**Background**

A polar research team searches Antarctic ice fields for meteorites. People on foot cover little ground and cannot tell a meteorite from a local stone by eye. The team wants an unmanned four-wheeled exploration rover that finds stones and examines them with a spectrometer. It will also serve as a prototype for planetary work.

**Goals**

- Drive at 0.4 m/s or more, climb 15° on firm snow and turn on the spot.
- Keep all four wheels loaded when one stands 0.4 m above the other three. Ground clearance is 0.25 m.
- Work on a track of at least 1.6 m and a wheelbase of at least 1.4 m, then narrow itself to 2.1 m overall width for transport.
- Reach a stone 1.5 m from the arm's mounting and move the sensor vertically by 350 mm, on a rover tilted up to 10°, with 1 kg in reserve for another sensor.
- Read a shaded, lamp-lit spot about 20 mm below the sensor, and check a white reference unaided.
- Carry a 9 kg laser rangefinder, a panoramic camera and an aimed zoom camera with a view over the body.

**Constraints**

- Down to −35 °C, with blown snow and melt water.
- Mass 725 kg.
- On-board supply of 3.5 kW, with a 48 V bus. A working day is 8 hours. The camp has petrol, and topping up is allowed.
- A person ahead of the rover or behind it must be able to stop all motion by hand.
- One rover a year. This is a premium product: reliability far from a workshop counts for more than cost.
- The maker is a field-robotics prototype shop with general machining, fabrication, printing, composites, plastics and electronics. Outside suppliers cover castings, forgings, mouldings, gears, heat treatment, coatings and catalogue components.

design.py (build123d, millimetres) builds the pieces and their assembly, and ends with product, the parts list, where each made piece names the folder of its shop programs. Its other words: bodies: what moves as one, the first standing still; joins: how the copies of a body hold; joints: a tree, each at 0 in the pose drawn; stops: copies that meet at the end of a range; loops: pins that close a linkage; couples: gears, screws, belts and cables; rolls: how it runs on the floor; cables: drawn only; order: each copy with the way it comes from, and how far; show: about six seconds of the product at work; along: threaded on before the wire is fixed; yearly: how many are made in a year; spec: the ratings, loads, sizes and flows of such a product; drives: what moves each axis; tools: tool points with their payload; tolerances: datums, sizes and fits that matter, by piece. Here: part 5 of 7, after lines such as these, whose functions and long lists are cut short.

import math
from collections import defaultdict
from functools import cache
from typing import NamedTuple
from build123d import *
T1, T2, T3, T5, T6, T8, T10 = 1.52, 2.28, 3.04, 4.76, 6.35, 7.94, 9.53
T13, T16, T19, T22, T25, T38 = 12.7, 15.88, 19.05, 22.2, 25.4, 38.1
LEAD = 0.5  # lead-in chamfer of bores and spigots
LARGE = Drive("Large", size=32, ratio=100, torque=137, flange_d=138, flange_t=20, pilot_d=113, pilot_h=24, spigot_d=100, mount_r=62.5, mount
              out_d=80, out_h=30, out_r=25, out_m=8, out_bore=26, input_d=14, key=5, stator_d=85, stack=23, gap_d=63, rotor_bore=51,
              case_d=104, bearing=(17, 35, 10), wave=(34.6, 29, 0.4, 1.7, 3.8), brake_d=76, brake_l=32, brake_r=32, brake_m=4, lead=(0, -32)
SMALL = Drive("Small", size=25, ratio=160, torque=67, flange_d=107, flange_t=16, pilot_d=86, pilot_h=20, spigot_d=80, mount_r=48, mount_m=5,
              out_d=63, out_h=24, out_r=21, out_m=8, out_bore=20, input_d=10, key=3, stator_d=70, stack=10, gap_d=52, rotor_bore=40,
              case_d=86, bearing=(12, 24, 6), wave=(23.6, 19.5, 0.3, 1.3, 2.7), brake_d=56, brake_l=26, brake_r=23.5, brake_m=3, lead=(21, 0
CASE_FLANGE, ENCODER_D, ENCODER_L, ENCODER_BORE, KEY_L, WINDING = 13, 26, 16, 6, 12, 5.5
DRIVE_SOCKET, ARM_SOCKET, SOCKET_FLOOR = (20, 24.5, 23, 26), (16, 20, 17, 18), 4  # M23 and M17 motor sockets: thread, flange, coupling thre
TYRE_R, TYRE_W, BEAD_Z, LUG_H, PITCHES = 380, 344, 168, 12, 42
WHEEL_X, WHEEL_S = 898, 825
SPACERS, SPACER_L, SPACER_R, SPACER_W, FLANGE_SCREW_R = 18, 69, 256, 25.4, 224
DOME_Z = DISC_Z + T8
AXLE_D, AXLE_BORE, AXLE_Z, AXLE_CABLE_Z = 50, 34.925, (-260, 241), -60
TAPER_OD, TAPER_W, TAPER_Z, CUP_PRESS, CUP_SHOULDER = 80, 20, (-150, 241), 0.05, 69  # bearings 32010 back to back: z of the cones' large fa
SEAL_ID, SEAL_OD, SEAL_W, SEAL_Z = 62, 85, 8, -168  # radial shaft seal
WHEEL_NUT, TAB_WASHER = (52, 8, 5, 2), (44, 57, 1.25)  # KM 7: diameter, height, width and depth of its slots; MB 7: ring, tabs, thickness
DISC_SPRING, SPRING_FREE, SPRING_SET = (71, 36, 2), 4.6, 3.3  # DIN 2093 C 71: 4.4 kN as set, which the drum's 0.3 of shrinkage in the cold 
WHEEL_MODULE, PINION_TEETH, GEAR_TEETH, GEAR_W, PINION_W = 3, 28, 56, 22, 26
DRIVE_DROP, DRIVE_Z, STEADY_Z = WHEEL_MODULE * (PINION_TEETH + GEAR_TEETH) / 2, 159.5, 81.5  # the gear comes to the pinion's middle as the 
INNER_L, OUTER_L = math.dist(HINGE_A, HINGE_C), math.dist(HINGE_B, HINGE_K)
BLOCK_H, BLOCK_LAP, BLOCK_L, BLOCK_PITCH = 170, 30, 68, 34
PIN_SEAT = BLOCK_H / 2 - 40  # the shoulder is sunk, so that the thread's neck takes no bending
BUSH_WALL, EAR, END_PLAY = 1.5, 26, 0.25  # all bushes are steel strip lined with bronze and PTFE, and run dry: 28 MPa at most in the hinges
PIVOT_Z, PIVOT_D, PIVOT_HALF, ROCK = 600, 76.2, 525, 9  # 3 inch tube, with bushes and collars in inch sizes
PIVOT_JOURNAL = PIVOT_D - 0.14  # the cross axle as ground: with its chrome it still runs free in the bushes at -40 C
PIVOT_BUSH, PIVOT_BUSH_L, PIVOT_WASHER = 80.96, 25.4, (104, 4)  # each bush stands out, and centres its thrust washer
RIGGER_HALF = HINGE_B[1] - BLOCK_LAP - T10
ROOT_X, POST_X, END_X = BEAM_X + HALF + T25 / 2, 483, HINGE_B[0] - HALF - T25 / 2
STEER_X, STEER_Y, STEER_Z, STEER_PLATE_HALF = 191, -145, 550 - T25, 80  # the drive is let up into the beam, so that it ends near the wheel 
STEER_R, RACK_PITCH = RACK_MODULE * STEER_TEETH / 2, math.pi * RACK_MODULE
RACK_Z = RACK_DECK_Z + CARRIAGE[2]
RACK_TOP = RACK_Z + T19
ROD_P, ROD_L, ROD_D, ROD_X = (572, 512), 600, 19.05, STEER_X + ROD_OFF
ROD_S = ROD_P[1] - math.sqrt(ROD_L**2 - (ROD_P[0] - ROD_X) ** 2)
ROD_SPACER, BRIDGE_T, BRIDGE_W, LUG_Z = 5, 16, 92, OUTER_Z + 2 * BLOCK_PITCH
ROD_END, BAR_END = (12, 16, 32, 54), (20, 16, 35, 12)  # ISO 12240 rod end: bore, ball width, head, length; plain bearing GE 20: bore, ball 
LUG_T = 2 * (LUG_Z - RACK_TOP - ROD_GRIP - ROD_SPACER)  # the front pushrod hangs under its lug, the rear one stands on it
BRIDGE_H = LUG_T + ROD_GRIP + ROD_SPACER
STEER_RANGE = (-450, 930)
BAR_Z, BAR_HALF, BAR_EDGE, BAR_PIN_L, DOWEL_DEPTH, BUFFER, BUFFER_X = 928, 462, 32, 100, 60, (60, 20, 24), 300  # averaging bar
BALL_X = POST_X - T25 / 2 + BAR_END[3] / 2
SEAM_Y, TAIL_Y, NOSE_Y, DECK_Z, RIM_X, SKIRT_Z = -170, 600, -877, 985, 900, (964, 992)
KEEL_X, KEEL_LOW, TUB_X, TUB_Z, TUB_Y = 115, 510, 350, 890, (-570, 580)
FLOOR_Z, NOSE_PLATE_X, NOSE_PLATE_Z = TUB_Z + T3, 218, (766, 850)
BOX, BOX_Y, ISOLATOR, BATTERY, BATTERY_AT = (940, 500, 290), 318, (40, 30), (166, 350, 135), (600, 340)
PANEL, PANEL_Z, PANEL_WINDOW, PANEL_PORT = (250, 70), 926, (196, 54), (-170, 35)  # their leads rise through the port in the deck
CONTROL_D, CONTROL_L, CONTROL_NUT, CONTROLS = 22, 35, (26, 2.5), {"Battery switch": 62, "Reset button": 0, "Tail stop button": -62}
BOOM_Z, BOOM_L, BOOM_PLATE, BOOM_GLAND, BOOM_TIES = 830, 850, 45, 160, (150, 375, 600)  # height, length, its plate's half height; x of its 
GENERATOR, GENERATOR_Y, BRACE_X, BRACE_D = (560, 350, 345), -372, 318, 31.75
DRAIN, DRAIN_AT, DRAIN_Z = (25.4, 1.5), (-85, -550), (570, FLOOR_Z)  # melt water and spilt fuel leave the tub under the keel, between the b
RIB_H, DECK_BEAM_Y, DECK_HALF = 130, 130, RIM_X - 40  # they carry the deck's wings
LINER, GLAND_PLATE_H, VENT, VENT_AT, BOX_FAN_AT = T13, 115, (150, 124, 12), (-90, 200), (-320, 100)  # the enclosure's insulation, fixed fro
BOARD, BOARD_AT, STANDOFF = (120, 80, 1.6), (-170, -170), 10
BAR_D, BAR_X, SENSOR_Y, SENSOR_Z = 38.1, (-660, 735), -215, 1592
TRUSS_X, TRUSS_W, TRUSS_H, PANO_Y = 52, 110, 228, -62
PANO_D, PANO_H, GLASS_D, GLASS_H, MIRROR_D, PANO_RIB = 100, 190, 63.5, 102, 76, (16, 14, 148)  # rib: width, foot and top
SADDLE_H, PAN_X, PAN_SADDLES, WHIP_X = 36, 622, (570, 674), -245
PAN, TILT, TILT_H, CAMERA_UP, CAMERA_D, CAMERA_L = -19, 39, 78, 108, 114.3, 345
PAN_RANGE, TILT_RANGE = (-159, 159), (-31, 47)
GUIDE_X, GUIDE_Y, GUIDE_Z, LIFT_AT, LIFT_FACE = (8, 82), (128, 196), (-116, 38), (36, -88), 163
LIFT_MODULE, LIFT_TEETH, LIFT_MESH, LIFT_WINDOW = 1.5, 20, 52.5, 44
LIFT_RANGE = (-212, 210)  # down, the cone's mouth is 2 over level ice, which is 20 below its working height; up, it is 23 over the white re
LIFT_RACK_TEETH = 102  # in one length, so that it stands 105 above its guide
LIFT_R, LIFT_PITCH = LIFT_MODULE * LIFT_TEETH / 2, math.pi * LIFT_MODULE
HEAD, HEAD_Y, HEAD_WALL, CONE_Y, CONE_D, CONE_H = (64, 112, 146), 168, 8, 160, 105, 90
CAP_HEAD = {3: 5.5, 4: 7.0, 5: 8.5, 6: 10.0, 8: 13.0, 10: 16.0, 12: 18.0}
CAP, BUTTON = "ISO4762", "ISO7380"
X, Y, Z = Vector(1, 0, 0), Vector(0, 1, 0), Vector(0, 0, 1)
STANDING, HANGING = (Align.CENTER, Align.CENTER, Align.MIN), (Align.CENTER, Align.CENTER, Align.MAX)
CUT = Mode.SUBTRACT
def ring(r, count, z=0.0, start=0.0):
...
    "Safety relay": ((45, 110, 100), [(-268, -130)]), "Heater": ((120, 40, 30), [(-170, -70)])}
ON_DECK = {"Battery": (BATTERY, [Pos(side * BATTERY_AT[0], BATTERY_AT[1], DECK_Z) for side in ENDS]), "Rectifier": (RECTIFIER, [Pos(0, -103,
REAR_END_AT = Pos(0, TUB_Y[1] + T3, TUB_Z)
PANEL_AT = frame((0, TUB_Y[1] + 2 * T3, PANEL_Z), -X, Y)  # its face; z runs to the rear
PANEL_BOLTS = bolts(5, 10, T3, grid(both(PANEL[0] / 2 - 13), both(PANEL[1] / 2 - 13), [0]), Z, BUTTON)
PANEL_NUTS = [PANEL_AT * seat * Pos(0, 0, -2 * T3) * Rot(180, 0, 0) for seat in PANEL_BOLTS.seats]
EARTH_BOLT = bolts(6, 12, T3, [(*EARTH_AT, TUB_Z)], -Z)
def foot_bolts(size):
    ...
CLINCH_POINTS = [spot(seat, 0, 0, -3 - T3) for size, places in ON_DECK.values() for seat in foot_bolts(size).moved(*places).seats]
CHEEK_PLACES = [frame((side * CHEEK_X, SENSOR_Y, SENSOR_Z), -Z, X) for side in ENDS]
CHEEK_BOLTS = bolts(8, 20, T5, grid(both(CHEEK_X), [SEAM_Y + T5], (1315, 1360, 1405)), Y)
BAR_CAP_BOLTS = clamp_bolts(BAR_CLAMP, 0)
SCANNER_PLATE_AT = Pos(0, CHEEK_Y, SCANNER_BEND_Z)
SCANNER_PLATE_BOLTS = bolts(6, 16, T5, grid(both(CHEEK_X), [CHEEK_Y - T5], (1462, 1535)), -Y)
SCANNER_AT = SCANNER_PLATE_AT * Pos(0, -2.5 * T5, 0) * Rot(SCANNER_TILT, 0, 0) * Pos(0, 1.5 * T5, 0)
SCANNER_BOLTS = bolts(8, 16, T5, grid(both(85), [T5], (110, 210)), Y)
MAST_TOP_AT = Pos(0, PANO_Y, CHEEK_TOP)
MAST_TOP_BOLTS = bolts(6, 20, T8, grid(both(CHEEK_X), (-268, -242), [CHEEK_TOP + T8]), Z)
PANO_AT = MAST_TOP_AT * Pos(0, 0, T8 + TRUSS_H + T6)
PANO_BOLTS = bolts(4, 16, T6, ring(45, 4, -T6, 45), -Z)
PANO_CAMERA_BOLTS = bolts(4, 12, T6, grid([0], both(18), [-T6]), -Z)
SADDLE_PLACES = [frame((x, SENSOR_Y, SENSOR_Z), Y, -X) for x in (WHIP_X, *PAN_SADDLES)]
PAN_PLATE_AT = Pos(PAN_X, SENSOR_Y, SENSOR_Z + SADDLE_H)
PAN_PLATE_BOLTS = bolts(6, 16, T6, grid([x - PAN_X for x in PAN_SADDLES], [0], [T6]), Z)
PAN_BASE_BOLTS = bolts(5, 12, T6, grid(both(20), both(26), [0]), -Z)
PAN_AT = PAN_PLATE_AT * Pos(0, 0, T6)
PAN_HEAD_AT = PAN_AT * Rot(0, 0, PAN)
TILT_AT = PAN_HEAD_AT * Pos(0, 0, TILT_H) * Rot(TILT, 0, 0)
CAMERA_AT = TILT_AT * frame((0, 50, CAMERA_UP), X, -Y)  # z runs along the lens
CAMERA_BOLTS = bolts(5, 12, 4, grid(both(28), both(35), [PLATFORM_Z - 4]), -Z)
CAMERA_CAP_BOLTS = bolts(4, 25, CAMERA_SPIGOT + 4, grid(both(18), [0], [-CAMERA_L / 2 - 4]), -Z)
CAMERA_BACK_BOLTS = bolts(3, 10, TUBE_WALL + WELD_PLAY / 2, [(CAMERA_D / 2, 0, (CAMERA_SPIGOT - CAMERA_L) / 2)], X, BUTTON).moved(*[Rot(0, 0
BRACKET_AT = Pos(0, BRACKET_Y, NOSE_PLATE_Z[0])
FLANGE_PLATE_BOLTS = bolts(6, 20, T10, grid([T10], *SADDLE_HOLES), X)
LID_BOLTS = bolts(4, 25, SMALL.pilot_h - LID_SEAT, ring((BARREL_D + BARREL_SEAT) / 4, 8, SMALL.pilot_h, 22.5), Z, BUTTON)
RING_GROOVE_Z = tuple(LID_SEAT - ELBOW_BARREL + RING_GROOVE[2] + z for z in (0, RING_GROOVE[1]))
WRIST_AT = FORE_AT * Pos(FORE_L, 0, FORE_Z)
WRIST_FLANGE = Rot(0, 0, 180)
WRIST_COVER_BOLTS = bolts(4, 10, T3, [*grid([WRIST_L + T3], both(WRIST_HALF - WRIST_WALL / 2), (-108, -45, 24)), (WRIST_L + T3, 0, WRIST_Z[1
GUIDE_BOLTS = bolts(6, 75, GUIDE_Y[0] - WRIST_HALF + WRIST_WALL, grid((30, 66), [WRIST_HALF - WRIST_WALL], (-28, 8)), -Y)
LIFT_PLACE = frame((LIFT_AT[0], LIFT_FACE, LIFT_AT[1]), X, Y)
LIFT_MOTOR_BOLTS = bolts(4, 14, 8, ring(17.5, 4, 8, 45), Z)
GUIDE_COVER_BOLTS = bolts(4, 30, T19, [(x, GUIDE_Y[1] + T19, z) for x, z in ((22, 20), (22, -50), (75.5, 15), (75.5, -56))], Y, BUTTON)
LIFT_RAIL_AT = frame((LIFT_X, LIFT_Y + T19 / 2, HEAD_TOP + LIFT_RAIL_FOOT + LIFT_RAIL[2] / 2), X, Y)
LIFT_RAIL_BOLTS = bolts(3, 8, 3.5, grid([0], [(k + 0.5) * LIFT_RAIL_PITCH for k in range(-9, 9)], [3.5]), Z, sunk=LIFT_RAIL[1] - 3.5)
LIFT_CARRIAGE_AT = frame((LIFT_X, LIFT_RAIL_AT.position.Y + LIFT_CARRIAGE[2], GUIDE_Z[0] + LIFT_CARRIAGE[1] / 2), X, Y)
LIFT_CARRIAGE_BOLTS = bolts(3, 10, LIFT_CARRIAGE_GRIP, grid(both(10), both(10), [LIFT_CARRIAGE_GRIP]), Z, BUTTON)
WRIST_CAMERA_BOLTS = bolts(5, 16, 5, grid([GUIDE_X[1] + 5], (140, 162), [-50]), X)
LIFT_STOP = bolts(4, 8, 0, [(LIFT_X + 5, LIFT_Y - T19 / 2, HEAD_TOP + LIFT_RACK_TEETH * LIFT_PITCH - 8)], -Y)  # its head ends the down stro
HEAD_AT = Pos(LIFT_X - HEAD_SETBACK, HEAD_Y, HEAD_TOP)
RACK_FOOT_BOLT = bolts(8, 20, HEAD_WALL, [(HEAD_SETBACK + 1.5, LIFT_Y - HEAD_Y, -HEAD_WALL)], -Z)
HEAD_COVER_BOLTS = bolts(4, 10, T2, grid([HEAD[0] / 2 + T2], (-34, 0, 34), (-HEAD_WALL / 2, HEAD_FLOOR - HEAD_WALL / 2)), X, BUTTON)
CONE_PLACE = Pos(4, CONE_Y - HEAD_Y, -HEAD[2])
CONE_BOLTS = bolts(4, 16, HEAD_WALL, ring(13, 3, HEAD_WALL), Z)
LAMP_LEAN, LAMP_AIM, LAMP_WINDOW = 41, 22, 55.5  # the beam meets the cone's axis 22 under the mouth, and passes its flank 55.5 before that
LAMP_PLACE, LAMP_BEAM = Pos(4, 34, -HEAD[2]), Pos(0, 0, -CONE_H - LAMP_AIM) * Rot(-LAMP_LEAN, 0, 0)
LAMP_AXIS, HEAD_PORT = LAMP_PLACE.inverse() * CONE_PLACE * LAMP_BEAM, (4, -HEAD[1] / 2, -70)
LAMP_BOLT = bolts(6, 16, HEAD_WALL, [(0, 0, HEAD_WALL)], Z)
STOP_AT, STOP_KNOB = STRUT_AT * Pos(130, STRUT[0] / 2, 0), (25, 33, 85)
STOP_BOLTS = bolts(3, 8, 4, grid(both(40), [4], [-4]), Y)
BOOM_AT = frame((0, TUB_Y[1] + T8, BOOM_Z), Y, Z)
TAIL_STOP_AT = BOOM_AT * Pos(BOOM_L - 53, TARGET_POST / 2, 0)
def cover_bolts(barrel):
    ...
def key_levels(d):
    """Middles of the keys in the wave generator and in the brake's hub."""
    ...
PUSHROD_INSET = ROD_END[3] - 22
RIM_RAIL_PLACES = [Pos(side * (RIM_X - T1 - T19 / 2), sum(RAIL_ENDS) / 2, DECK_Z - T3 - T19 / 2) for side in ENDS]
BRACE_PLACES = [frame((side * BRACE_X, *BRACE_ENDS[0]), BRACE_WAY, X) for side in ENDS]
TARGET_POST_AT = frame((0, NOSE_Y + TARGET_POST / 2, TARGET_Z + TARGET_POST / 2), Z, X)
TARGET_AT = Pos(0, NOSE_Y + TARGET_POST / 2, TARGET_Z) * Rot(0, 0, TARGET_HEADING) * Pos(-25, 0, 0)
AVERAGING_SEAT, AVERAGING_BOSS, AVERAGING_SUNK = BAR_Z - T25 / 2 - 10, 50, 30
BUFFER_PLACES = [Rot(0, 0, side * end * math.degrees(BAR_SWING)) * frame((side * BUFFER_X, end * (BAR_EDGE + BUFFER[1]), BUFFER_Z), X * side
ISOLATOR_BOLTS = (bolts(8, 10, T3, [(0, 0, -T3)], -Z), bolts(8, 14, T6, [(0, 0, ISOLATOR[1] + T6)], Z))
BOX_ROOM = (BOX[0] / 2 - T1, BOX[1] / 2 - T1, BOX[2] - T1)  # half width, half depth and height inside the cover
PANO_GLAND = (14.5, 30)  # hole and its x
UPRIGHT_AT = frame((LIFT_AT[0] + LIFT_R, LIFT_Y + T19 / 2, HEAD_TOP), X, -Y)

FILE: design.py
def make_upright():
    with BuildPart() as part:
        extrude(rack_outline(LIFT_MODULE, LIFT_RACK_TEETH, T19), T19)
        tap(RACK_FOOT_BOLT.moved(HEAD_AT), LIFT_STOP, LIFT_RAIL_BOLTS.moved(LIFT_RAIL_AT), at=UPRIGHT_AT)
    return part.part


def head_outline(x, inset=0.0):
    return outline(oblong(both(HEAD[1] / 2 - inset), (inset - HEAD[2], -inset), 10 if inset else 3), Plane.YZ.offset(x))


def make_sensor_head():
    with BuildPart() as part:
        extrude(head_outline(-HEAD[0] / 2), HEAD[0])
        extrude(head_outline(HEAD_WALL - HEAD[0] / 2, HEAD_WALL), HEAD[0], mode=CUT)
        holes(12.5, [CONE_PLACE.position], reach=10)
        holes(12.5, [(4, -31, -HEAD[2])], reach=10)
        holes(14.5, [HEAD_PORT], Y, reach=10)
        clear(RACK_FOOT_BOLT, CONE_BOLTS.moved(CONE_PLACE), LAMP_BOLT.moved(LAMP_PLACE))
        tap(HEAD_COVER_BOLTS)
    return part.part


def make_head_cover():
    with BuildPart() as part:
        extrude(head_outline(HEAD[0] / 2), T2)
        clear(HEAD_COVER_BOLTS)
    return part.part


def make_sensor_cone():
    """Shades the spot that the spectrometer sees."""
    with BuildPart() as part:
        revolve(section([(16.1, 0, LEAD), (38, 0, LEAD), (38, -52), (CONE_D, 3 - CONE_H), (CONE_D, -CONE_H), (CONE_D - 5, -CONE_H), (32, -55), (16.1, -55)]), Axis.Z)
        holes(25, [spot(LAMP_BEAM, 0, 0, LAMP_WINDOW)], heading(LAMP_BEAM), reach=10)
        tap(CONE_BOLTS)
    return part.part


def make_collimator():
    with BuildPart() as part:
        revolve(section([(0, 14), (8, 14), (8, 0), (16, 0), (16, -52), (12, -52), (0, -54)]), Axis.Z)
    return part.part


def make_lamp():
    """Halogen spot on a foot; it shines through the cone's window at the ground under the mouth."""
    with BuildPart() as part:
        rod(20, (0, 0, 0), (0, 0, -36))
        for d, *zs in ((24, 62, 70), (46, 70, 140)):
            rod(d, *[spot(LAMP_AXIS, 0, 0, z) for z in zs])
        tap(LAMP_BOLT)
    return part.part


def make_wrist_camera():
    """Sealed colour camera on its arm; it looks forward and down."""
    x = GUIDE_X[1]
    with BuildPart() as part:
        block((x, x + 5), (132, 185), (-100, -40))
        rod(18, (x + 2, 172, -85), (x + 20, 172, -85))
        rod(18, (x + 18, 172, -82), (x + 36, 172, -126))
        with Locations(facing((x + 30, 172, -120), (3, 1, -2.5))):
            for d, z, length, mode in ((54, 0, 60, Mode.ADD), (68, 60, 105, Mode.ADD), (80, 165, 10, Mode.ADD), (56, 169, 6, CUT)):
                with Locations((0, 0, z)):
                    Cylinder(d / 2, length, align=STANDING, mode=mode)
            with Locations(*ring(34.5, 8, 175)):  # the bezel's screws
                Cylinder(CAP_HEAD[3] / 2, 3, align=STANDING)
        clear(WRIST_CAMERA_BOLTS)
    return part.part


# ---------------------------------------------------------------- Assembly

PLACES, BODIES, SCREWS = defaultdict(list), defaultdict(list, body=[]), {}
JOINS, JOINTS, LOOPS, COUPLES, DRIVES, STOPS, WHEELS, CABLES = ([] for _ in range(8))
HERE, FLIP = Location(), Rot(180, 0, 0)
BLACK_CABLE, ORANGE_CABLE, EARTH_CABLE = "black rubber", "#d0452a plastic", "green plastic"


def triple(v):
    return [round(c, 5) for c in v]


class Bench:
    """A sub-assembly: its copies in the order in which they are put. Places and moves are given in its own frame, 'at'."""

    def __init__(self, name, at=HERE, body="body"):
        self.name, self.at, self.body, self.steps = name, at, body, []

    def aside(self, name, at=HERE, body=None):
        return Bench(f"{self.name} {name}", self.at * at, body or self.body)

    def copy(self, piece, place=HERE, body=None):
        PLACES[piece].append(self.at * place)
        BODIES[body or self.body].append(f"{piece}-{len(PLACES[piece])}")
        return BODIES[body or self.body][-1]

    def step(self, copies, *moves):
        """The moves lead from the copies' place outward."""
        ways = [heading(self.at, move) for move in moves]
        way = {"path": [triple(w) for w in ways]} if len(ways) > 1 else {"from": triple(ways[0].normalized()), "travel": round(ways[0].length)} if ways else {}
        self.steps.append({"put": copies, **way})
        return copies

    def put(self, piece, place=HERE, *moves, body=None, **joins):
        name = self.step([self.copy(piece, place, body)], *moves)[0]
        for how, others in joins.items():
            join(how, name, *([others] if isinstance(others, str) else others))
        return name

    def put_all(self, piece, places, *moves, **joins):
        names = self.step([self.copy(piece, place) for place in places], *moves)
        for how, other in joins.items():
            join(how, other, *names)
        return names

    def unit(self, pieces, place, *moves, bodies=None):
        return self.step([self.copy(piece, place, body) for piece, body in zip(pieces, bodies or [None] * len(pieces))], *moves)

    def screw(self, pattern, *places, body=None, then=()):
        piece = f"{'Cap' if pattern.kind == CAP else 'Button'} screw M{pattern.m}x{pattern.length}"
        SCREWS[piece] = f"{pattern.kind} M{pattern.m}x{pattern.length}"
        seats = (pattern.moved(*places) if places else pattern).seats
        return self.step([self.copy(piece, seat, body) for seat in seats], heading(seats[0]) * (pattern.length + pattern.sunk + 2), *then)

    def bolt(self, pattern):
        """Screws with lock nuts."""
        self.screw(pattern)
        self.put_all(f"Lock nut M{pattern.m}", [seat * Pos(0, 0, -pattern.grip) * FLIP for seat in pattern.seats], heading(pattern.seats[0]) * -15)

    def fit(self, other, *moves):
        self.steps.append({"group": other.name, "steps": other.steps})
        self.step([f"@{other.name}"], *moves)


def join(how, copy, *others):
    JOINS.extend([copy, other, how] for other in others)


def joint(name, on, at, kind="hinge", way=Z, **words):
    """The joint and the body that it moves have one name."""
    JOINTS.append({"name": name, "type": kind, "on": on, "moves": name, "at": triple(at.position), "axis": triple(heading(at, way)), **words})


def loop(bodies, at, **words):
    LOOPS.append({"between": list(bodies), "at": triple(at.position), "axis": triple(heading(at)), **words})


def cable(d, finish, *runs, radius=0):
    """Each run is a body, a frame and corners in that frame; the corners are rounded, by their own radius if they have a fourth number."""
    corners = [(body, spot(at, *tuple(p)[:3])) for body, at, *points in runs for p in points]
    radii = [max(radius, 3.2 * d, *tuple(p)[3:]) for _, _, *points in runs for p in points]
    legs = [b[1] - a[1] for a, b in zip(corners, corners[1:])]
    through = [(*corners[0], legs[0])]
    for k, ((body, corner), before, after) in enumerate(zip(corners[1:], legs, legs[1:])):
        room = min(before.length * (0.49 if k else 0.95), after.length * (0.49 if k < len(legs) - 2 else 0.95))
        back = min(radii[k + 1] * math.tan(math.radians(before.get_angle(after)) / 2), room)
        through += [(body, corner - before.normalized() * back, before), (body, corner + after.normalized() * back, after)] if back > 1 else [(body, corner, before)]
    through.append((*corners[-1], legs[-1]))
    CABLES.append({"d": d, "finish": finish, "through": [[body, triple(point), triple(way.normalized())] for body, point, way in through]})


def drive_unit(d, bench, output):
    """Builds a motor and reducer on the bench; returns the stator and rotor. The rotor follows the joint 'output'."""
    (_, bearing, *_, encoder, _), (floor, wave, rear) = d.levels, d.rear_levels
    _, hold, cap, brake_bolts, encoder_bolts = motor_bolts(d)
    spinning, size, rings = f"{output} rotor", d.name, (f"{d.name} inner ring", f"{d.name} outer ring")
    housing = bench.put(f"{size} motor housing")
    coils = bench.put(f"{size} stator", HERE, -Z * 70, glue=housing)
    core = bench.aside("rotor", body=spinning)
    shaft = core.put(f"{size} rotor shaft")
    magnets, outers = core.put(f"{size} rotor", HERE, -Z * 100, glue=shaft), []
    for z, way in ((bearing - d.bearing[2], Z), (rear, -Z)):
        inner, outer = core.unit(rings, Pos(0, 0, z), way * 70, bodies=(spinning, bench.body))
        join("press", inner, shaft)
        outers.append(outer)
    core.put_all(f"{size} key", [Pos(d.input_d / 2 - 0.1 * d.key, 0, z) for z in key_levels(d)], X * 40)
    bench.fit(core, -Z * 130)
    join("glue", housing, outers[0])  # the front bearing locates the rotor, and the rear one floats
    shield = bench.aside("end shield")
    shield.put(f"{size} end shield")
    shield.put(f"{size} shim", Pos(0, 0, floor), Z * 20)
    shield.put(f"{size} wave washer", Pos(0, 0, wave), Z * 20)
    bench.fit(shield, -Z * 70)
    bench.unit((f"{size} brake body", f"{size} brake disc"), HERE, -Z * 60, bodies=(None, spinning))
    bench.screw(brake_bolts)
    _, hub = bench.unit(("Encoder case", "Encoder hub"), Pos(0, 0, encoder), -Z * 30, bodies=(None, spinning))
    bench.screw(encoder_bolts)
    bench.put(f"{size} motor cap", HERE, -Z * 80)
    bench.screw(cap)
    _, cup, cam = bench.unit([f"{size} {p}" for p in ("reducer case", "reducer cup", "wave generator")], HERE, Z * 40, bodies=(None, output, spinning))
    bench.screw(hold)
    join("glue", shaft, hub, cam)
    joint(spinning, bench.body, bench.at)
    COUPLES.append({"follows": spinning, "drive": output, "ratio": -d.ratio, "between": [cam, cup], "unit": True})
    return [coils, magnets]


def wire_drive(bench):
    """A large drive's socket, and three leads of 2.5 mm2 from it to the winding."""
    at, winding = outlet(LARGE), LARGE.levels[3] - WINDING - 1
    bench.put("Drive socket", at, heading(at) * 20)
    start = spot(at, 0, 0, -5)
    for x, y, _ in ring(2.1, 3):
        cable(3.5, BLACK_CABLE, (bench.body, bench.at, start + Vector(0, y, x), Vector(*LARGE.lead, start.Z + x) + Vector(x, y), Vector(*LARGE.lead, winding) + Vector(x, y)))


def cone_and_cup(bench, place, hub, carrier):
    _, cup = bench.unit(("Taper cone", "Taper cup"), place, heading(place) * -60, bodies=(carrier, None))
    join("press", cup, hub)


def wheel_module(corner, at):
    """The wheel with its fixed axle and the drive that hangs from it. The drum's welds are airtight; hub and disc are bedded in flange sealant."""
    carrier, wheel, pinion = (f"{corner} {n}" for n in ("carrier", "wheel", "pinion"))
    joint(wheel, carrier, at)
    joint(pinion, carrier, at * WHEEL_DRIVE)
    module = Bench(f"{corner} module", at, wheel)
    drum = module.put("Drum")
    disc = module.put("Inner disc", HERE, -Z * 60, weld=drum)
    module.put("Air block", HERE, Z * 420, weld=(drum, disc))
    module.put("Inner bead ring", HERE, -Z * 30, weld=drum)
    flange = module.put("Drum flange", HERE, Z * 30, weld=drum)
    module.put_all("Disc dowel", DISC_DOWELS, Z * 20, press=flange)
    hub = module.aside("inner hub")
    seat = hub.put("Inner hub")
    cone_and_cup(hub, Pos(0, 0, TAPER_Z[0]), seat, carrier)
    hub.put("Axle seal", Pos(0, 0, SEAL_Z), -Z * 20, press=seat)
    module.fit(hub, -Z * 80)
    module.screw(INNER_HUB_BOLTS)
    module.put("Tyre valve", VALVE_AT, -Z * 50)
    tyre = module.put("Tyre", HERE, Z * 480, press=drum)  # the beads are soaped, pushed on and seated by the air
    module.put("Outer bead ring", HERE, Z * 100)

    motor = Bench(f"{corner} drive", at * WHEEL_DRIVE, carrier)
    by = drive_unit(LARGE, motor, pinion)
    hanger = motor.aside("bracket", Pos(0, DRIVE_DROP, 0))
    bracket = hanger.put("Reducer bracket")
    hanger.put("Axle dowel", Pos(0, 0, T22 / 2) * DOWEL_DOWN, Y * 60, press=bracket)
    motor.fit(hanger, Z * 50)
    motor.screw(motor_bolts(LARGE)[0])
    driver = motor.put("Wheel pinion", HERE, Z * 20, body=pinion)
    motor.screw(PINION_BOLTS, body=pinion)
    motor.put("Motor bracket", Pos(0, DRIVE_DROP, STEADY_Z - DRIVE_Z), -Z * 140)
    wire_drive(motor)

    core = module.aside("axle", body=carrier)
    axle = core.put("Axle")
    stub = core.put("Axle stub", HERE, Z * 60)
    core.put("Stub pin", STUB_PIN_AT, X * 60, press=(axle, stub))
    core.fit(motor, -Y * 100)
    for k, z in enumerate((DRIVE_Z, STEADY_Z)):
        cap = core.put("Bracket cap", Pos(0, 0, z + T22 / 2), Y * 50, clamp=axle)
        core.screw(BRACKET_BOLTS, Pos(0, 0, z))
    core.put("Axle socket", Pos(0, 0, AXLE_Z[0]), -Z * 30, glue=axle)
    module.fit(core, Z * 560)
    module.put("Axle sleeve", HERE, -Z * 150, body=carrier, glue=axle)

    outer = module.aside("outer hub")
    seat = outer.put("Outer hub")
    cone_and_cup(outer, Pos(0, 0, TAPER_Z[1]) * FLIP, seat, carrier)
    gear = outer.put("Wheel gear", HERE, -Z * 40)
    outer.screw(GEAR_BOLTS)
    outer.put("Outer disc", HERE, Z * 50)
    outer.screw(OUTER_HUB_BOLTS)
    module.put_all("Bead spacer", [Rot(0, 0, 360 * k / SPACERS) * Pos(SPACER_R, 0, BEAD_Z + T8) for k in range(SPACERS)], Z * 90)
    module.fit(outer, Z * 80)
    module.screw(FLANGE_BOLTS)
    module.screw(SPACER_BOLTS)
    module.put("Bearing washer", HERE, Z * 40, body=carrier)
    module.put("Disc spring", Pos(0, 0, SPRING_Z), Z * 40, body=carrier)
    module.put("Tab washer", Pos(0, 0, SPRING_Z + SPRING_SET), Z * 40, body=carrier)
    module.put("Wheel nut", Pos(0, 0, SPRING_Z + SPRING_SET + TAB_WASHER[2]), Z * 40, body=carrier)
    lid = module.aside("hub cap")
    lid.put("Hub dome", Pos(0, 0, DOME_Z))
    lid.put("Hub plate", HERE, Z * 20)
    lid.bolt(PLATE_BOLTS)
    module.fit(lid, Z * 40)
    module.put_all("Dome clamp", CLAMP_PLACES, Z * 30)
    module.screw(DOME_CLAMP_BOLTS, *CLAMP_PLACES)
    module.put("Hub fitting", HERE, Z * 20)
    module.screw(FITTING_BOLTS)

    x, y, z = spot(WHEEL_DRIVE * outlet(LARGE), 0, 0, SOCKET_FLOOR)
    cable(11, BLACK_CABLE, (carrier, at, (0, 0, AXLE_Z[0]), (0, 10, AXLE_CABLE_Z - 90), (0, 10, AXLE_CABLE_Z), (0, -70, AXLE_CABLE_Z), (x + 80, y, AXLE_CABLE_Z), (x + 80, y, z), (x, y, z)))
    step_up = GEAR_TEETH / PINION_TEETH
    COUPLES.append({"follows": pinion, "drive": wheel, "ratio": -step_up, "between": [driver, gear]})
    DRIVES.append({"joint": wheel, "by": by, "rated": LARGE.torque * step_up, "peak": 500, "speed": 76, "brake": True})
    WHEELS.append([wheel, tyre])
    return module, axle


def swing_link_unit(bench, piece, name, at, length):
    link = Bench(name, bench.at * at, name)
    panel = link.put(piece)
    for place in link_bushes(length):
        link.put("Hinge bush", place, heading(place) * EAR * 1.5, X * (60 if place.position.X else -60), press=panel)
    return link


def wash_hinge(bench, at, hinge_block):
    for turn in (HERE, FLIP):
        bench.put("Hinge washer", at * turn * Pos(0, 0, BLOCK_H / 2), heading(at * turn) * 20, glue=hinge_block)


def dowel_block(bench, at, seat, piece="Hinge block", dowel=("Outrigger dowel", BLOCK_DOWELS)):
    """Presses the dowels into the seat, and sets the block on them."""
    bench.put_all(dowel[0], [at * place for place in dowel[1]], heading(at, -Y) * 30, press=seat)
    return bench.put(piece, at, heading(at, -Y) * 30)


def pin_hinge(bench, at, body):
    for turn in (HERE, FLIP):
        bench.put("Hinge pin", at * turn * Pos(0, 0, PIN_SEAT), heading(at * turn) * 100, body=body)


def corner_linkage(bogie, corner, end):
    """Two links, the carrier that couples them, and the pushrod."""
    carrier, inner, outer, push, rack = (f"{corner} {n}" for n in ("carrier", "inner link", "outer link", "pushrod", "rack"))
    a, b, c, k = (hinge_place(h, end) for h in "ABCK")
    for piece, name, root, tip, length in (("Inner link", inner, a, c, INNER_L), ("Outer link", outer, b, k, OUTER_L)):
        at = frame(root.position, tip.position - root.position, Z)
        link = swing_link_unit(bogie, piece, name, at, length)
        if name == outer:
            clip = CLIP_PLACE * Rot(0, 0, 90 + 90 * end)
            link.put("Conduit clip", clip, Z * 20)
            link.screw(CLIP_BOLT, clip)
        bogie.fit(link, heading(at, X) * 90)
        pin_hinge(bogie, root, bogie.body)
        joint(name, bogie.body, bogie.at * at)
    coupler = Bench(carrier, bogie.at, carrier)
    plate = coupler.put("Carrier" if end < 0 else "Mirrored carrier", carrier_place(end))
    coupler.put("Axle dowel", carrier_place(end) * DOWEL_UP, -Z * 60, press=plate)
    for place in (c, k):
        wash_hinge(coupler, place, dowel_block(coupler, place, plate))
        coupler.screw(BLOCK_BOLTS._replace(seats=[seat for seat in BLOCK_BOLTS.moved(place).seats if seat.position.Z < LUG_Z - 1]))
    coupler.put("Pushrod lug", lug_place(end), -X * 30)
    coupler.screw(LUG_BOLTS, lug_place(end))
    coupler.put("Conduit clip", CARRIER_CLIPS[end], -X * 20)
    coupler.screw(CLIP_BOLT, CARRIER_CLIPS[end])
    bogie.fit(coupler, X * 300)
    for place in (c, k):
        pin_hinge(bogie, place, carrier)
    joint(carrier, inner, bogie.at * Pos(c.position))
    loop((outer, carrier), bogie.at * Pos(k.position))

    rise = BRIDGE_H if end > 0 else 0
    foot, lug = Pos(ROD_X, end * ROD_S, RACK_TOP), lug_place(end)
    if rise:
        bogie.put("Rod bridge", BRIDGE_AT, Z * 30, body=rack)
        bogie.screw(BRIDGE_BOLTS, BRIDGE_AT, body=rack)
    bogie.put("Rod spacer", foot * Pos(0, 0, rise), Z * 20, body=rack)
    bogie.put("Rod spacer", lug * Pos(0, 0, LUG_T / 2), heading(lug) * 20, body=carrier)
    at = frame(spot(foot, 0, 0, rise + ROD_SPACER + ROD_END[1] / 2), (ROD_P[0] - ROD_X, end * (ROD_P[1] - ROD_S), 0), Z)
    stay = Bench(push, bogie.at * at, push)
    stay.put("Pushrod")
    for place, out, body in ((HERE, -X, rack), (Pos(ROD_L, 0, 0) * Rot(0, 0, 180), X, carrier)):
        tip = stay.aside(f"end at {body}", place)
        tip.unit(("Pushrod eye", "Pushrod ball"), HERE, bodies=(push, body))
        tip.put("Pushrod nut", facing((PUSHROD_INSET, 0, 0), -X), X * 40)
        stay.fit(tip, out * 40)
    bogie.fit(stay, -X * 45, Z * 80)
    bogie.screw(BRIDGE_ROD_BOLT if rise else LOW_ROD_BOLT, foot, body=rack)
    bogie.screw(LUG_ROD_BOLT, lug, body=carrier)
    joint(push, rack, stay.at)
    loop((push, carrier), stay.at * Pos(ROD_L, 0, 0))

def bogie_unit(side, at, corners):
    """One side's rocking frame with its steering drive, racks and linkages."""
    name, steering = f"{side} bogie", f"{side} steering"
    bogie = Bench(name, at, name)
    beam = bogie.put("Beam", BEAM_AT)
    bogie.put("Pivot bush", PIVOT_PLACES[0], -X * 40, press=beam)
    root = bogie.put("Root block", ROOT_AT, X * 30)
    bogie.screw(ROOT_BOLTS)
    rigger = bogie.aside("outrigger")
    tip = rigger.put("End block", END_AT)
    centre = dowel_block(rigger, hinge_place("B", -1), tip, "Centre block", ("End dowel", CENTRE_DOWELS))
    rigger.screw(CENTRE_BOLTS, hinge_place("B", -1))
    for end in ENDS:
        wash_hinge(rigger, hinge_place("B", end), centre)
    post = bogie.aside("post")
    upright = post.put("Bogie post", POST_AT)
    post.put("Pivot bush", PIVOT_PLACES[1], X * 40, press=upright)
    race, _ = post.unit(("Post ring", "Post ball"), facing((BALL_X, 0, BAR_Z), X), -X * 40, bodies=(name, f"{side} ball"))
    join("press", race, upright)
    for end, pattern in zip(ENDS, RIGGER_BOLTS):
        bogie.put("Outrigger side", Pos(0, end * (RIGGER_HALF + T10 / 2), 0), Y * end * 30)
        if end < 0:
            bogie.fit(post, Y * 150)
            bogie.fit(rigger, X * 150)
        for place in RIGGER_DOWELS[end > 0]:
            bogie.put("Outrigger dowel", place, Y * end * 30, press=root if place.position.X < POST_X - 1 else upright)
        bogie.put_all("End dowel", END_DOWELS[end > 0], Y * end * 40, press=tip)
        bogie.screw(pattern)
    clip = RIGGER_CLIPS[side == "right"]  # the steering drive's conduit comes down ahead of the outrigger
    bogie.put("Conduit clip", clip, heading(clip) * 20)
    bogie.screw(CLIP_BOLT, clip)
    for end in ENDS:
        wash_hinge(bogie, hinge_place("A", end), dowel_block(bogie, hinge_place("A", end), beam))
        bogie.screw(BLOCK_BOLTS, hinge_place("A", end))

    deck = bogie.aside("rack deck")
    plate = deck.put("Rack deck", RACK_DECK_AT)
    deck.put("Steering bush", RACK_DECK_AT * STEER_BUSH_AT, Z * 30, press=plate)
    bogie.fit(deck, Z * 30)
    bogie.screw(RACK_DECK_BOLTS)
    motor = bogie.aside("steering drive", STEER_DRIVE)
    by = drive_unit(LARGE, motor, steering)
    motor.put("Steering plate", HERE, Z * 50)
    motor.screw(motor_bolts(LARGE)[0])
    wire_drive(motor)
    motor.put("Steering shaft", HERE, Z * 20, body=steering)
    motor.screw(STEER_SHAFT_BOLTS, body=steering)
    bogie.fit(motor, -Z * 320)
    bogie.screw(STEER_PLATE_BOLTS)
    top = Pos(STEER_X, STEER_Y, RACK_Z)
    pinion = bogie.put("Steering pinion", top, Z * 30, body=steering)
    bogie.put("Pinion washer", top * Pos(0, 0, T19), Z * 20, body=steering)
    bogie.screw(PINION_BOLT, top, body=steering)
    joint(steering, name, at * STEER_DRIVE, range=list(STEER_RANGE))
    DRIVES.append({"joint": steering, "by": by, "rated": LARGE.torque, "peak": 250, "speed": 150, "brake": True})
    for end, corner in zip(ENDS, corners):
        rack, seats = f"{corner} rack", [rack_place(end) * place for place in CARRIAGE_PLACES[end]]
        rail = bogie.put("Rail", rail_place(end), Z * 80)
        bogie.screw(RAIL_BOLTS, rail_place(end))
        bogie.put("Rail strip", rail_place(end), Z * 60, glue=rail)
        bogie.step([bogie.copy("Carriage", seat, rack) for seat in seats], Y * end * 900)
        teeth = bogie.put("Rack", rack_place(end), Z * 60, body=rack)
        bogie.screw(CARRIAGE_BOLTS, *seats, body=rack)
        joint(rack, name, at * rack_place(end), "slide", Y)
        COUPLES.append({"follows": rack, "drive": steering, "ratio": math.radians(STEER_R), "between": [teeth, pinion]})
    bogie.screw(RAIL_STOPS)
    for end, corner in zip(ENDS, corners):
        corner_linkage(bogie, corner, end)
    bogie.put_all("Cover post", COVER_POST_BOLTS.moved(RACK_COVER_AT).seats, Z * 80)
    bogie.put("Rack cover", RACK_COVER_AT, Z * 2, -Y * 1300)
    bogie.screw(RACK_COVER_BOLTS, RACK_COVER_AT)
    return bogie


def weld_frame(rover):
    tub = rover.put("Tub", TUB_AT)
    rover.put("Tub end", Pos(0, TUB_Y[0], TUB_Z), -Y * 30, weld=tub)
    back = rover.aside("rear tub end")
    wall = back.put("Rear tub end", REAR_END_AT)
    back.put_all("Clinch nut", PANEL_NUTS, -Y * 20, press=wall)
    rover.fit(back, Y * 30)
    join("weld", wall, tub)
    boss = rover.put("Averaging boss", Pos(0, 0, AVERAGING_SEAT), Z * 160, weld=tub)
    rover.put_all("Stop block", BUFFER_PLACES, Z * 120, weld=tub)
    keels = rover.put_all("Keel plate", [Pos(side * (KEEL_X - T8 / 2), 0, 0) for side in ENDS], -Z * 120, weld=tub)
    for turn, keel in zip(SIDES, keels[::-1]):
        rover.put("Axle boss", turn * BOSS_AT, heading(turn, X) * 30, weld=keel)
    rover.put("Boss plate", TUB_AT, -Z * 400, weld=(boss, *keels))
    belly = rover.put("Keel belly", HERE, -Z * 400, weld=keels)
    rover.put("Air duct", Pos(0, GENERATOR_Y, 0), Z * 420, weld=(tub, belly))
    rover.put("Drain pipe", Pos(*DRAIN_AT, 0), Z * 420, weld=(tub, belly))
    bulkhead = rover.put("Bulkhead", BULKHEAD_AT, Z * 120, weld=tub)
    top = rover.aside("rear deck")
    deck = top.put("Rear deck", DECK_AT)
    top.put_all("Clinch nut", [Pos(p) * FLIP for p in CLINCH_POINTS], -Z * 20, press=deck)
    rover.fit(top, Z * 500)
    join("weld", deck, tub, bulkhead)
    rover.put("Tail rib", Pos(0, TUB_Y[1] + T3, DECK_Z), Z * 30, weld=deck)
    rover.put("Deck beam", Pos(-DECK_HALF, DECK_BEAM_Y, DECK_Z + T25 / 2), Z * 30, weld=deck)
    for side, place in zip(("Right", "Left"), RIM_RAIL_PLACES):
        rover.put(f"{side} rim rail", place, -Z * 30, weld=deck)
    nose = rover.put("Nose deck", NOSE_AT, Z * 150, weld=(tub, *keels))
    plate = rover.put("Nose plate", BRACKET_AT * Pos(0, T19, 0), -Y * 30, weld=keels)
    for gusset in rover.put_all("Nose gusset", [Pos(side * (NOSE_PLATE_X - T8), 0, 0) for side in ENDS], -Z * 120, weld=plate):
        join("weld", gusset, nose)
    for brace in rover.put_all("Mast brace", BRACE_PLACES, Z * 600, weld=bulkhead):
        join("weld", brace, tub)
    post = rover.put("Target post", TARGET_POST_AT, -Z * 500, weld=plate)
    rover.put("Target arm", TARGET_AT, -Z * 30, weld=post)
    foot = rover.put("Boom plate", Pos(0, TUB_Y[1], BOOM_Z), Y * 30, weld=keels)
    rover.put("Tail boom", BOOM_AT, Y * 30, weld=foot)
    rover.bolt(EARTH_BOLT)
    for place in BUFFER_PLACES:
        rover.put("Buffer", place, heading(place) * 35)


def suspension(rover):
    bar = rover.aside("averaging bar", Pos(0, 0, BAR_Z), "averaging bar")
    beam = bar.put("Averaging bar")
    bar.put("Hinge bush", BAR_BUSH_AT, -Z * 40, press=beam)
    for side in ENDS:
        bar.put("Averaging dowel", facing((side * (BAR_HALF - DOWEL_DEPTH), 0, 0), X * side), X * side * 70, glue=beam)
    rover.fit(bar, X * 1050)
    rover.put("Hinge pin", Pos(0, 0, AVERAGING_SEAT - AVERAGING_SUNK), Z * 150)
    joint("averaging bar", "body", bar.at, "turn-slide")
    axle = rover.put("Cross axle", facing((0, 0, PIVOT_Z), X), X * 1200)
    rover.put_all("Set screw", [turn * BOSS_AT * facing((0, -PIVOT_JOURNAL / 2 - 12, z), -Y) for turn in SIDES for z in BOSS_SET_SCREWS], -Z * 30)
    for turn, side, corners in zip(SIDES, ("left", "right"), (("left front", "left rear"), ("right rear", "right front"))):
        name, out = f"{side} bogie", heading(turn, X)
        rover.put("Pivot washer", turn * PIVOT_PLACES[0], out * 400, body=name)
        rover.fit(bogie_unit(side, turn, corners), out * 900)
        rover.put("Pivot washer", turn * PIVOT_PLACES[1], out * 60, -Z * 250, body=name)
        rover.put("Pivot collar", turn * facing((POST_X + T25 / 2 + PIVOT_WASHER[1] + END_PLAY, 0, PIVOT_Z), X), out * 60, -Z * 250, clamp=axle)
        rover.put("Axle plug", turn * facing((PIVOT_HALF, 0, PIVOT_Z), X), out * 20, -Z * 250, press=axle)
        joint(name, "body", Pos(0, 0, PIVOT_Z), way=X, **({"range": [-ROCK, ROCK]} if side == "left" else {}))
        joint(f"{side} ball", "averaging bar", turn * Pos(BALL_X, 0, BAR_Z), "slide", X)
        loop((name, f"{side} ball"), turn * facing((BALL_X, 0, BAR_Z), X), type="ball")
        for end, corner in zip(ENDS, corners):
            module, stub = wheel_module(corner, turn * frame((WHEEL_X, end * WHEEL_S, TYRE_R), Y, X))
            rover.fit(module, -Z * 30, out * 500)
            for cap in CARRIER_CAP_PLACES[end]:
                place = turn * carrier_place(end) * cap
                rover.put("Carrier cap", place * Rot(0, 0, 180), -Z * 60, body=f"{corner} carrier", clamp=stub)
                rover.screw(CARRIER_CAP_BOLTS, place, body=f"{corner} carrier")
    STOPS.extend({"joint": "left bogie", "at": angle, "between": ["Averaging bar-1", f"Buffer-{k}"]} for k, angle in ((1, -ROCK), (2, ROCK)))


def supply(rover):
    """Generator, batteries, rectifier, control panel and the electronics enclosure."""
    feet = [GENERATOR_AT * Pos(x, y, -ISOLATOR[1]) for x, y, _ in GENERATOR_FEET] + [BOX_AT * Pos(p) for p in BOX_FEET]
    rover.put_all("Isolator", feet, Z * 30)
    rover.screw(ISOLATOR_BOLTS[0], *feet)
    engine = rover.aside("generator", GENERATOR_AT)
    silencer = engine.put("Generator")
    engine.put("Exhaust pipe", HERE, -Z * 50, weld=silencer)
    rover.fit(engine, Z * 1000)
    rover.screw(ISOLATOR_BOLTS[1], *feet[:4])
    rover.put_all("Deck grommet", [Pos(p) for p in GLAND_POINTS], Z * 20)
    for piece, x in (("Port grommet", MAST_PORT[0]), ("Arm grommet", -MAST_PORT[0])):
        rover.put(piece, frame((x, SEAM_Y, MAST_PORT[1]), X, -Y), -Y * 20)
    rover.put("Mains grommet", facing((-MAST_PORT[0], SEAM_Y + T5, DECK_Z + MAINS_Z), Y), Y * 20)
    for piece, (size, places) in ON_DECK.items():
        rover.put_all(piece, places, Z * 500)
        rover.screw(foot_bolts(size), *places)
    rover.put("Loom grommet", Pos(*PANEL_PORT, DECK_Z), Z * 20)
    panel = rover.aside("control panel", PANEL_AT)
    panel.put("Control panel")
    for piece, x in CONTROLS.items():
        way = -Z if piece == "Battery switch" else Z
        panel.put(piece, Pos(x, 0, 0), way * 45)
        panel.put("Panel nut", facing((x, 0, -T3 * (way == Z)), -way), way * -45)
    rover.fit(panel, Y * 80)
    rover.screw(PANEL_BOLTS, PANEL_AT)
    rover.put("Deck grommet", facing((BOOM_GLAND, TUB_Y[1] + T3, PANEL_Z), Y), Y * 20)
    rover.step([rover.copy("Stop box", TAIL_STOP_AT), rover.copy("Stop button", TAIL_STOP_AT * Pos(STOP_KNOB))], heading(TAIL_STOP_AT, Y) * 30)
    rover.screw(STOP_BOLTS, TAIL_STOP_AT)
    ties = [rover.copy("Boom tie", BOOM_AT * Pos(x, 0, 0)) for x in BOOM_TIES]
    rover.steps.append({"put": ties, "in_place": "tied"})
    join("tie", "Tail boom-1", *ties)
    box = rover.aside("enclosure", BOX_AT)
    plate = box.put("Enclosure plate")
    box.put("Gland plate", GLAND_PLATE_AT, Z * 20, weld=plate)
    for piece, xs in (("Deck grommet", AMPLIFIERS), ("Loom grommet", (SUPPLY_X, SIGNAL_X, ARM_X))):
        box.put_all(piece, [GLAND_PLATE_AT * Pos(x, BOX_GLAND_Z, T3) for x in xs], -Y * 20)
    posts = [Pos(Vector(*BOARD_AT) + p) for p in BOARD_HOLES]
    box.put_all("Standoff", posts, Z * 20)
    box.put("Stop board", Pos(*BOARD_AT, STANDOFF), Z * 20)
    box.screw(BOARD_BOLT, *posts)
    for piece, (size, points) in UNITS.items():
        box.put_all(piece, [Pos(*p) for p in points], Z * 260)
        box.screw(foot_bolts(size), *[Pos(*p) for p in points])
    rover.fit(box, Z * 500)
    rover.screw(ISOLATOR_BOLTS[1], *feet[4:])
    lid = rover.aside("enclosure cover", BOX_AT)
    cover = lid.put("Enclosure cover")
    lid.put("Fan", BOX_FAN, Z * 30)
    lid.bolt(FAN_BOLTS.moved(BOX_FAN))
    x, y = (half - LINER / 2 for half in BOX_ROOM[:2])
    for piece, place in (("Front", Pos(0, -y, 0)), ("Rear", Pos(0, y, 0)), ("Left", Pos(x, 0, 0)), ("Right", Pos(-x, 0, 0)), ("Top", HERE)):
        lid.put(f"{piece} liner", place, -Z * 320, glue=cover)
    lid.put("Filter vent", VENT_PLACE, X * 30, glue=cover)  # bedded in 0.5 of elastic polyurethane adhesive, as plastic and aluminium shrink differently in the cold
    rover.fit(lid, Z * 450)
    rover.screw(BOX_COVER_BOLTS, BOX_AT)


def shells(rover):
    rover.put_all("Mast cheek", CHEEK_PLACES, -Y * 40, Z * 300)
    rover.screw(CHEEK_BOLTS)
    rear = rover.aside("rear shell")
    skin = rear.put("Rear shell", SHELL_AT)
    rear.put("Tail panel", Pos(0, TAIL_Y, DECK_Z), Y * 30, weld=skin)
    rear.put("Fan ring", FAN_AT, Z * 30, weld=skin)
    rear.put("Roof hood", FAN_AT, Z * 120, weld=skin)
    rear.put("Fan", FAN_AT, -Z * 500)
    rear.screw(FAN_BOLTS, FAN_AT)
    panel = rear.aside("side panel", SIDE_AT)
    rim = panel.put("Side frame")
    panel.put("Side hood", Pos(0, 0, T10), Z * 30, weld=rim)
    rear.fit(panel, heading(SIDE_AT) * 30)
    rear.screw(SIDE_FRAME_BOLTS, SIDE_AT)
    for k, slope in enumerate(SLOPE_PLACES):
        for piece, places in zip(("Lower batten", "Upper batten"), BATTEN_PLACES):
            rear.put(piece, places[k], heading(slope) * -20)
        rear.put_all("Rivet", RIVET_PLACES[k], heading(slope) * 15)
        rear.put("Shell handle", SHELL_HANDLE_PLACES[k], heading(slope) * 20)
        rear.screw(SHELL_HANDLE_BOLTS, SHELL_HANDLE_PLACES[k])
    rear.put("GPS antenna", GPS_PLACE, Z * 30, glue=skin)
    rover.fit(rear, Z * 700)
    for pattern in SKIRT_BOLTS:
        rover.screw(pattern)
    rover.put_all("Tie ring", [Pos(p) for p in RING_POINTS], -Z * 20)
    nose = rover.aside("nose", NOSE_AT)
    skin = nose.put("Nose shell")
    nose.put("Hatch frame", HATCH_PLACE, heading(HATCH_PLACE) * 30, glue=skin)  # bedded in 0.5 of elastic polyurethane adhesive, as plastic and aluminium shrink differently in the cold
    hatch = nose.aside("hatch", HATCH_PLACE)
    hatch.put("Hatch")
    hatch.put("Hatch handle", HERE, Z * 20)
    hatch.screw(HANDLE_BOLTS)
    nose.fit(hatch, heading(HATCH_PLACE) * 30)
    nose.screw(HATCH_BOLTS, HATCH_PLACE)
    nose.bolt(BROW_BOLTS)
    rover.fit(nose, heading(NOSE_AT, -Y) * 15, heading(NOSE_AT) * 30, -Y * 150, heading(NOSE_AT) * 800)
    rows = (("Side spacer", "Side strip", HERE), ("Strip spacer", "Front strip", HERE), ("Side spacer", "Side strip", Rot(0, 0, 180)))
    for (place, _), pattern, spacers, (spacer, strip, turn) in zip(STRIPS, NOSE_BOLTS, SPACER_PLACES, rows):
        rover.put_all(spacer, [NOSE_AT * seat for seat in spacers], heading(NOSE_AT * place) * 20)
        rover.put(strip, NOSE_AT * place * turn, heading(NOSE_AT * place) * 20)
        rover.screw(pattern, NOSE_AT)


def camera_head(bench):
    """The zoom camera in its tube, on a bought pan and tilt unit."""
    head = bench.aside("camera head")
    head.put("Pan plate", PAN_PLATE_AT)
    base, pan, tilt = head.step([head.copy("Pan base", PAN_AT), head.copy("Pan head", PAN_HEAD_AT, "camera pan"), head.copy("Tilt platform", TILT_AT, "camera tilt")], Z * 30)
    head.screw(PAN_BASE_BOLTS, PAN_PLATE_AT)
    bench.fit(head, Z * 30)
    bench.screw(PAN_PLATE_BOLTS, PAN_PLATE_AT)
    case = bench.aside("camera tube", CAMERA_AT, "camera tilt")
    tube = case.put("Camera tube")
    case.put("Camera saddle", CAMERA_AT.inverse() * TILT_AT, -Y * 40, weld=tube)
    front = case.aside("bezel")
    bezel = front.put("Camera bezel")
    front.put("Camera window", Pos(0, 0, CAMERA_L / 2 - 4), -Z * 20, glue=bezel)
    case.fit(front, Z * 30)
    back = case.aside("back")
    back.put("Camera back")
    back.put("Zoom camera", HERE, Z * 20)
    back.screw(CAMERA_CAP_BOLTS)
    back.put("Socket", Pos(0, 44, -CAMERA_L / 2 - 4) * FLIP, -Z * 20)
    case.fit(back, -Z * 340)
    for seat in CAMERA_BACK_BOLTS.seats:
        case.screw(CAMERA_BACK_BOLTS._replace(seats=[seat]))
    join("glue", tube, bezel)
    bench.fit(case, heading(TILT_AT) * 30)
    for end in ENDS:
        pair = CAMERA_BOLTS._replace(seats=[seat for seat in CAMERA_BOLTS.seats if end * seat.position.Y > 0])
        bench.screw(pair, TILT_AT, body="camera tilt", then=[heading(TILT_AT, Y) * end * 150])
    joint("camera pan", "body", PAN_AT, range=[angle - PAN for angle in PAN_RANGE])
    joint("camera tilt", "camera pan", TILT_AT, way=X, range=[angle - TILT for angle in TILT_RANGE])
    # The unit has no brakes: its worms lock themselves
    DRIVES.extend({"joint": name, "by": by, "rated": 6, "peak": 9, "speed": 60, "brake": True} for name, by in (("camera pan", [base, pan]), ("camera tilt", [pan, tilt])))


def mast(rover):
    bar = rover.aside("sensor bar")
    tube = bar.put("Sensor bar", Pos(0, SENSOR_Y, SENSOR_Z))
    end = Pos(BAR_X[0] - 15, SENSOR_Y, SENSOR_Z)
    socket = bar.put("Antenna socket", end, -X * 20, weld=tube)
    bar.put("Rod antenna", end * Pos(0, 0, 10), Z * 70, glue=socket)
    for place in SADDLE_PLACES:
        bar.put("Bar saddle", place, Z * 40)
        bar.put("Bar cap", place, -Z * 40, clamp=tube)
        bar.screw(BAR_CAP_BOLTS, place)
    bar.put("Whip antenna", Pos(WHIP_X, SENSOR_Y, SENSOR_Z + SADDLE_H), Z * 20)
    bar.put("Bar plug", facing((BAR_X[1], SENSOR_Y, SENSOR_Z), X), X * 20, press=tube)
    camera_head(bar)
    rover.fit(bar, Y * 60, Z * 200)
    rover.put_all("Bar cap", CHEEK_PLACES, Y * 40, clamp=tube)
    rover.screw(BAR_CAP_BOLTS, *CHEEK_PLACES)
    post = rover.aside("panorama post")
    foot = post.put("Mast top", MAST_TOP_AT)
    trusses = post.put_all("Post truss", [MAST_TOP_AT * Pos(side * TRUSS_X, 0, T8) for side in ENDS], Z * 30, weld=foot)
    post.put("Post cap", PANO_AT, Z * 30, weld=trusses)
    post.put("Post grommet", PANO_AT * Pos(PANO_GLAND[1], 0, 0), Z * 20)
    post.put("Panorama camera", PANO_AT, Z * 30)
    post.screw(PANO_CAMERA_BOLTS, PANO_AT)
    can = post.aside("housing", PANO_AT)
    housing = can.put("Panorama housing")
    for turn in SIDES:
        can.put("Panorama rib", turn, heading(turn, X) * 20, weld=housing)
    post.fit(can, Z * 200)
    post.screw(PANO_BOLTS, PANO_AT)
    glass = post.put("Panorama glass", PANO_AT * Pos(0, 0, PANO_H - 10), Z * 30, glue=housing)
    post.put("Mirror", PANO_AT * Pos(0, 0, PANO_H - 10 + GLASS_H), Z * 50, glue=glass)
    rover.fit(post, Z * 30)
    rover.screw(MAST_TOP_BOLTS)
    scanner = rover.aside("scanner")
    scanner.put("Scanner plate", SCANNER_PLATE_AT)
    scanner.unit(("Scanner", "Scanner window"), SCANNER_AT, -Y * 30)
    scanner.screw(SCANNER_BOLTS, SCANNER_AT)
    rover.fit(scanner, -Y * 300)
    rover.screw(SCANNER_PLATE_BOLTS)

def arm_joint(barrel_bench, name, length, turn, socket):
    """Sinks a small drive on its lid into the barrel that lies on the bench, turned so that its leads face the socket. Lid and reducer are bedded in flange sealant."""
    motor = barrel_bench.aside("drive", turn)
    by = drive_unit(SMALL, motor, name)
    motor.put("Lead grommet", outlet(SMALL) * Pos(0, 0, 2.5), X * 15)
    motor.put("Barrel lid", HERE, Z * 40)
    motor.screw(motor_bolts(SMALL)[0])
    barrel_bench.fit(motor, Z * 200)
    barrel_bench.screw(LID_BOLTS)
    cover = barrel_bench.aside("cover")
    cover.put(f"{name.title()} cover")
    if name == "elbow":
        cover.put("Cover ring", Pos(0, 0, sum(RING_GROOVE_Z) / 2), Z * 10)
        barrel_bench.put("Arm socket", socket, heading(socket) * 20)
    else:
        cover.put("Arm socket", socket, heading(socket) * 20)
    barrel_bench.fit(cover, -Z * 40)
    barrel_bench.screw(cover_bolts(length))
    winding, level, end = SMALL.levels[3] - WINDING - 1, outlet(SMALL).position.Z, spot(turn.inverse() * socket, 0, 0, -5)
    for x, y, _ in ring(1.3, 3):  # three leads of 1 mm2
        down = [(end.X - x, y, level - x), (end.X - x, end.Y + y, end.Z + 20), (end.X - x, end.Y + y, end.Z)] if end.Z < level - 1 else [(end.X, y, level - x)]
        cable(2.2, BLACK_CABLE, (motor.body, motor.at, (SMALL.gap_d / 2 + 4, 3 * y, winding), (SMALL.lead[0] - x, y, winding), (SMALL.lead[0] - x, y, level - x), *down))
    # The stretched arm asks 260 N m times the sine of the rover's tilt; the motor gives 84 N m through the reducer, which is rated 67, and the brake holds 160
    DRIVES.append({"joint": name, "by": by, "rated": SMALL.torque, "peak": 150, "speed": 30, "brake": True})


def screw_flange(bench, at):
    for side in ENDS:
        pair = [seat for seat in FLANGE_PLATE_BOLTS.seats if side * seat.position.Z > 0]
        bench.screw(FLANGE_PLATE_BOLTS._replace(seats=pair), at, then=[heading(at) * side * 200])


def wrist(fore):
    """The lift, and the sensor head at the foot of its upright."""
    hand = Bench("wrist", WRIST_AT, "elbow")
    hand.put("Wrist housing")
    guide = hand.aside("guide")
    channel = guide.put("Lift guide")
    motor, shaft = guide.unit(("Lift motor", "Lift shaft"), LIFT_PLACE, -Y * 100, bodies=(None, "lift pinion"))
    guide.screw(LIFT_MOTOR_BOLTS, LIFT_PLACE)
    pinion = guide.put("Lift pinion", LIFT_PLACE, Y * 40, body="lift pinion", glue=shaft)
    guide.put("Guide spacer", HERE, -Y * 100)
    hand.fit(guide, Y * 80)
    hand.screw(GUIDE_BOLTS, then=[X * 100])
    hand.put("Wrist cover", HERE, X * 20)
    hand.screw(WRIST_COVER_BOLTS)
    head = hand.aside("sensor head", HEAD_AT, "lift")
    head.put("Sensor head")
    head.put("Lamp", LAMP_PLACE, -Z * 30)
    head.screw(LAMP_BOLT, LAMP_PLACE, then=[X * 60])
    cone = head.aside("cone", CONE_PLACE)
    shade = cone.put("Sensor cone")
    cone.put("Collimator", HERE, Z * 60, glue=shade)
    head.fit(cone, -Z * 30)
    head.screw(CONE_BOLTS, CONE_PLACE, then=[Z * 20, X * 60])
    rack = head.put("Upright", HEAD_AT.inverse() * UPRIGHT_AT, Z * 30)
    head.screw(RACK_FOOT_BOLT, then=[X * 60])
    stop = head.screw(LIFT_STOP, HEAD_AT.inverse())[0]
    head.put("Lift rail", HEAD_AT.inverse() * LIFT_RAIL_AT, Y * 20)
    head.screw(LIFT_RAIL_BOLTS, HEAD_AT.inverse() * LIFT_RAIL_AT)
    head.put("Lift carriage", HEAD_AT.inverse() * LIFT_CARRIAGE_AT, Z * 300, body="elbow")
    head.put("Head cover", HERE, X * 20)
    head.screw(HEAD_COVER_BOLTS)
    hand.fit(head, Y * 120)
    hand.put("Guide cover", HERE, Y * 30)
    hand.screw(GUIDE_COVER_BOLTS)
    hand.screw(LIFT_CARRIAGE_BOLTS, LIFT_CARRIAGE_AT)
    hand.put("Wrist camera", HERE, X * 30)
    hand.screw(WRIST_CAMERA_BOLTS)
    fore.fit(hand, heading(WRIST_AT, X) * 30)
    screw_flange(fore, WRIST_AT * WRIST_FLANGE)
    joint("lift", "elbow", WRIST_AT * UPRIGHT_AT, "slide", Y, range=list(LIFT_RANGE))
    joint("lift pinion", "elbow", WRIST_AT * LIFT_PLACE)
    STOPS.append({"joint": "lift", "at": LIFT_RANGE[0], "between": [stop, channel]})
    COUPLES.append({"follows": "lift pinion", "drive": "lift", "ratio": -1 / math.radians(LIFT_R), "between": [pinion, rack]})
    DRIVES.append({"joint": "lift", "by": [motor, shaft], "rated": 200, "peak": 400, "speed": 50, "brake": True})
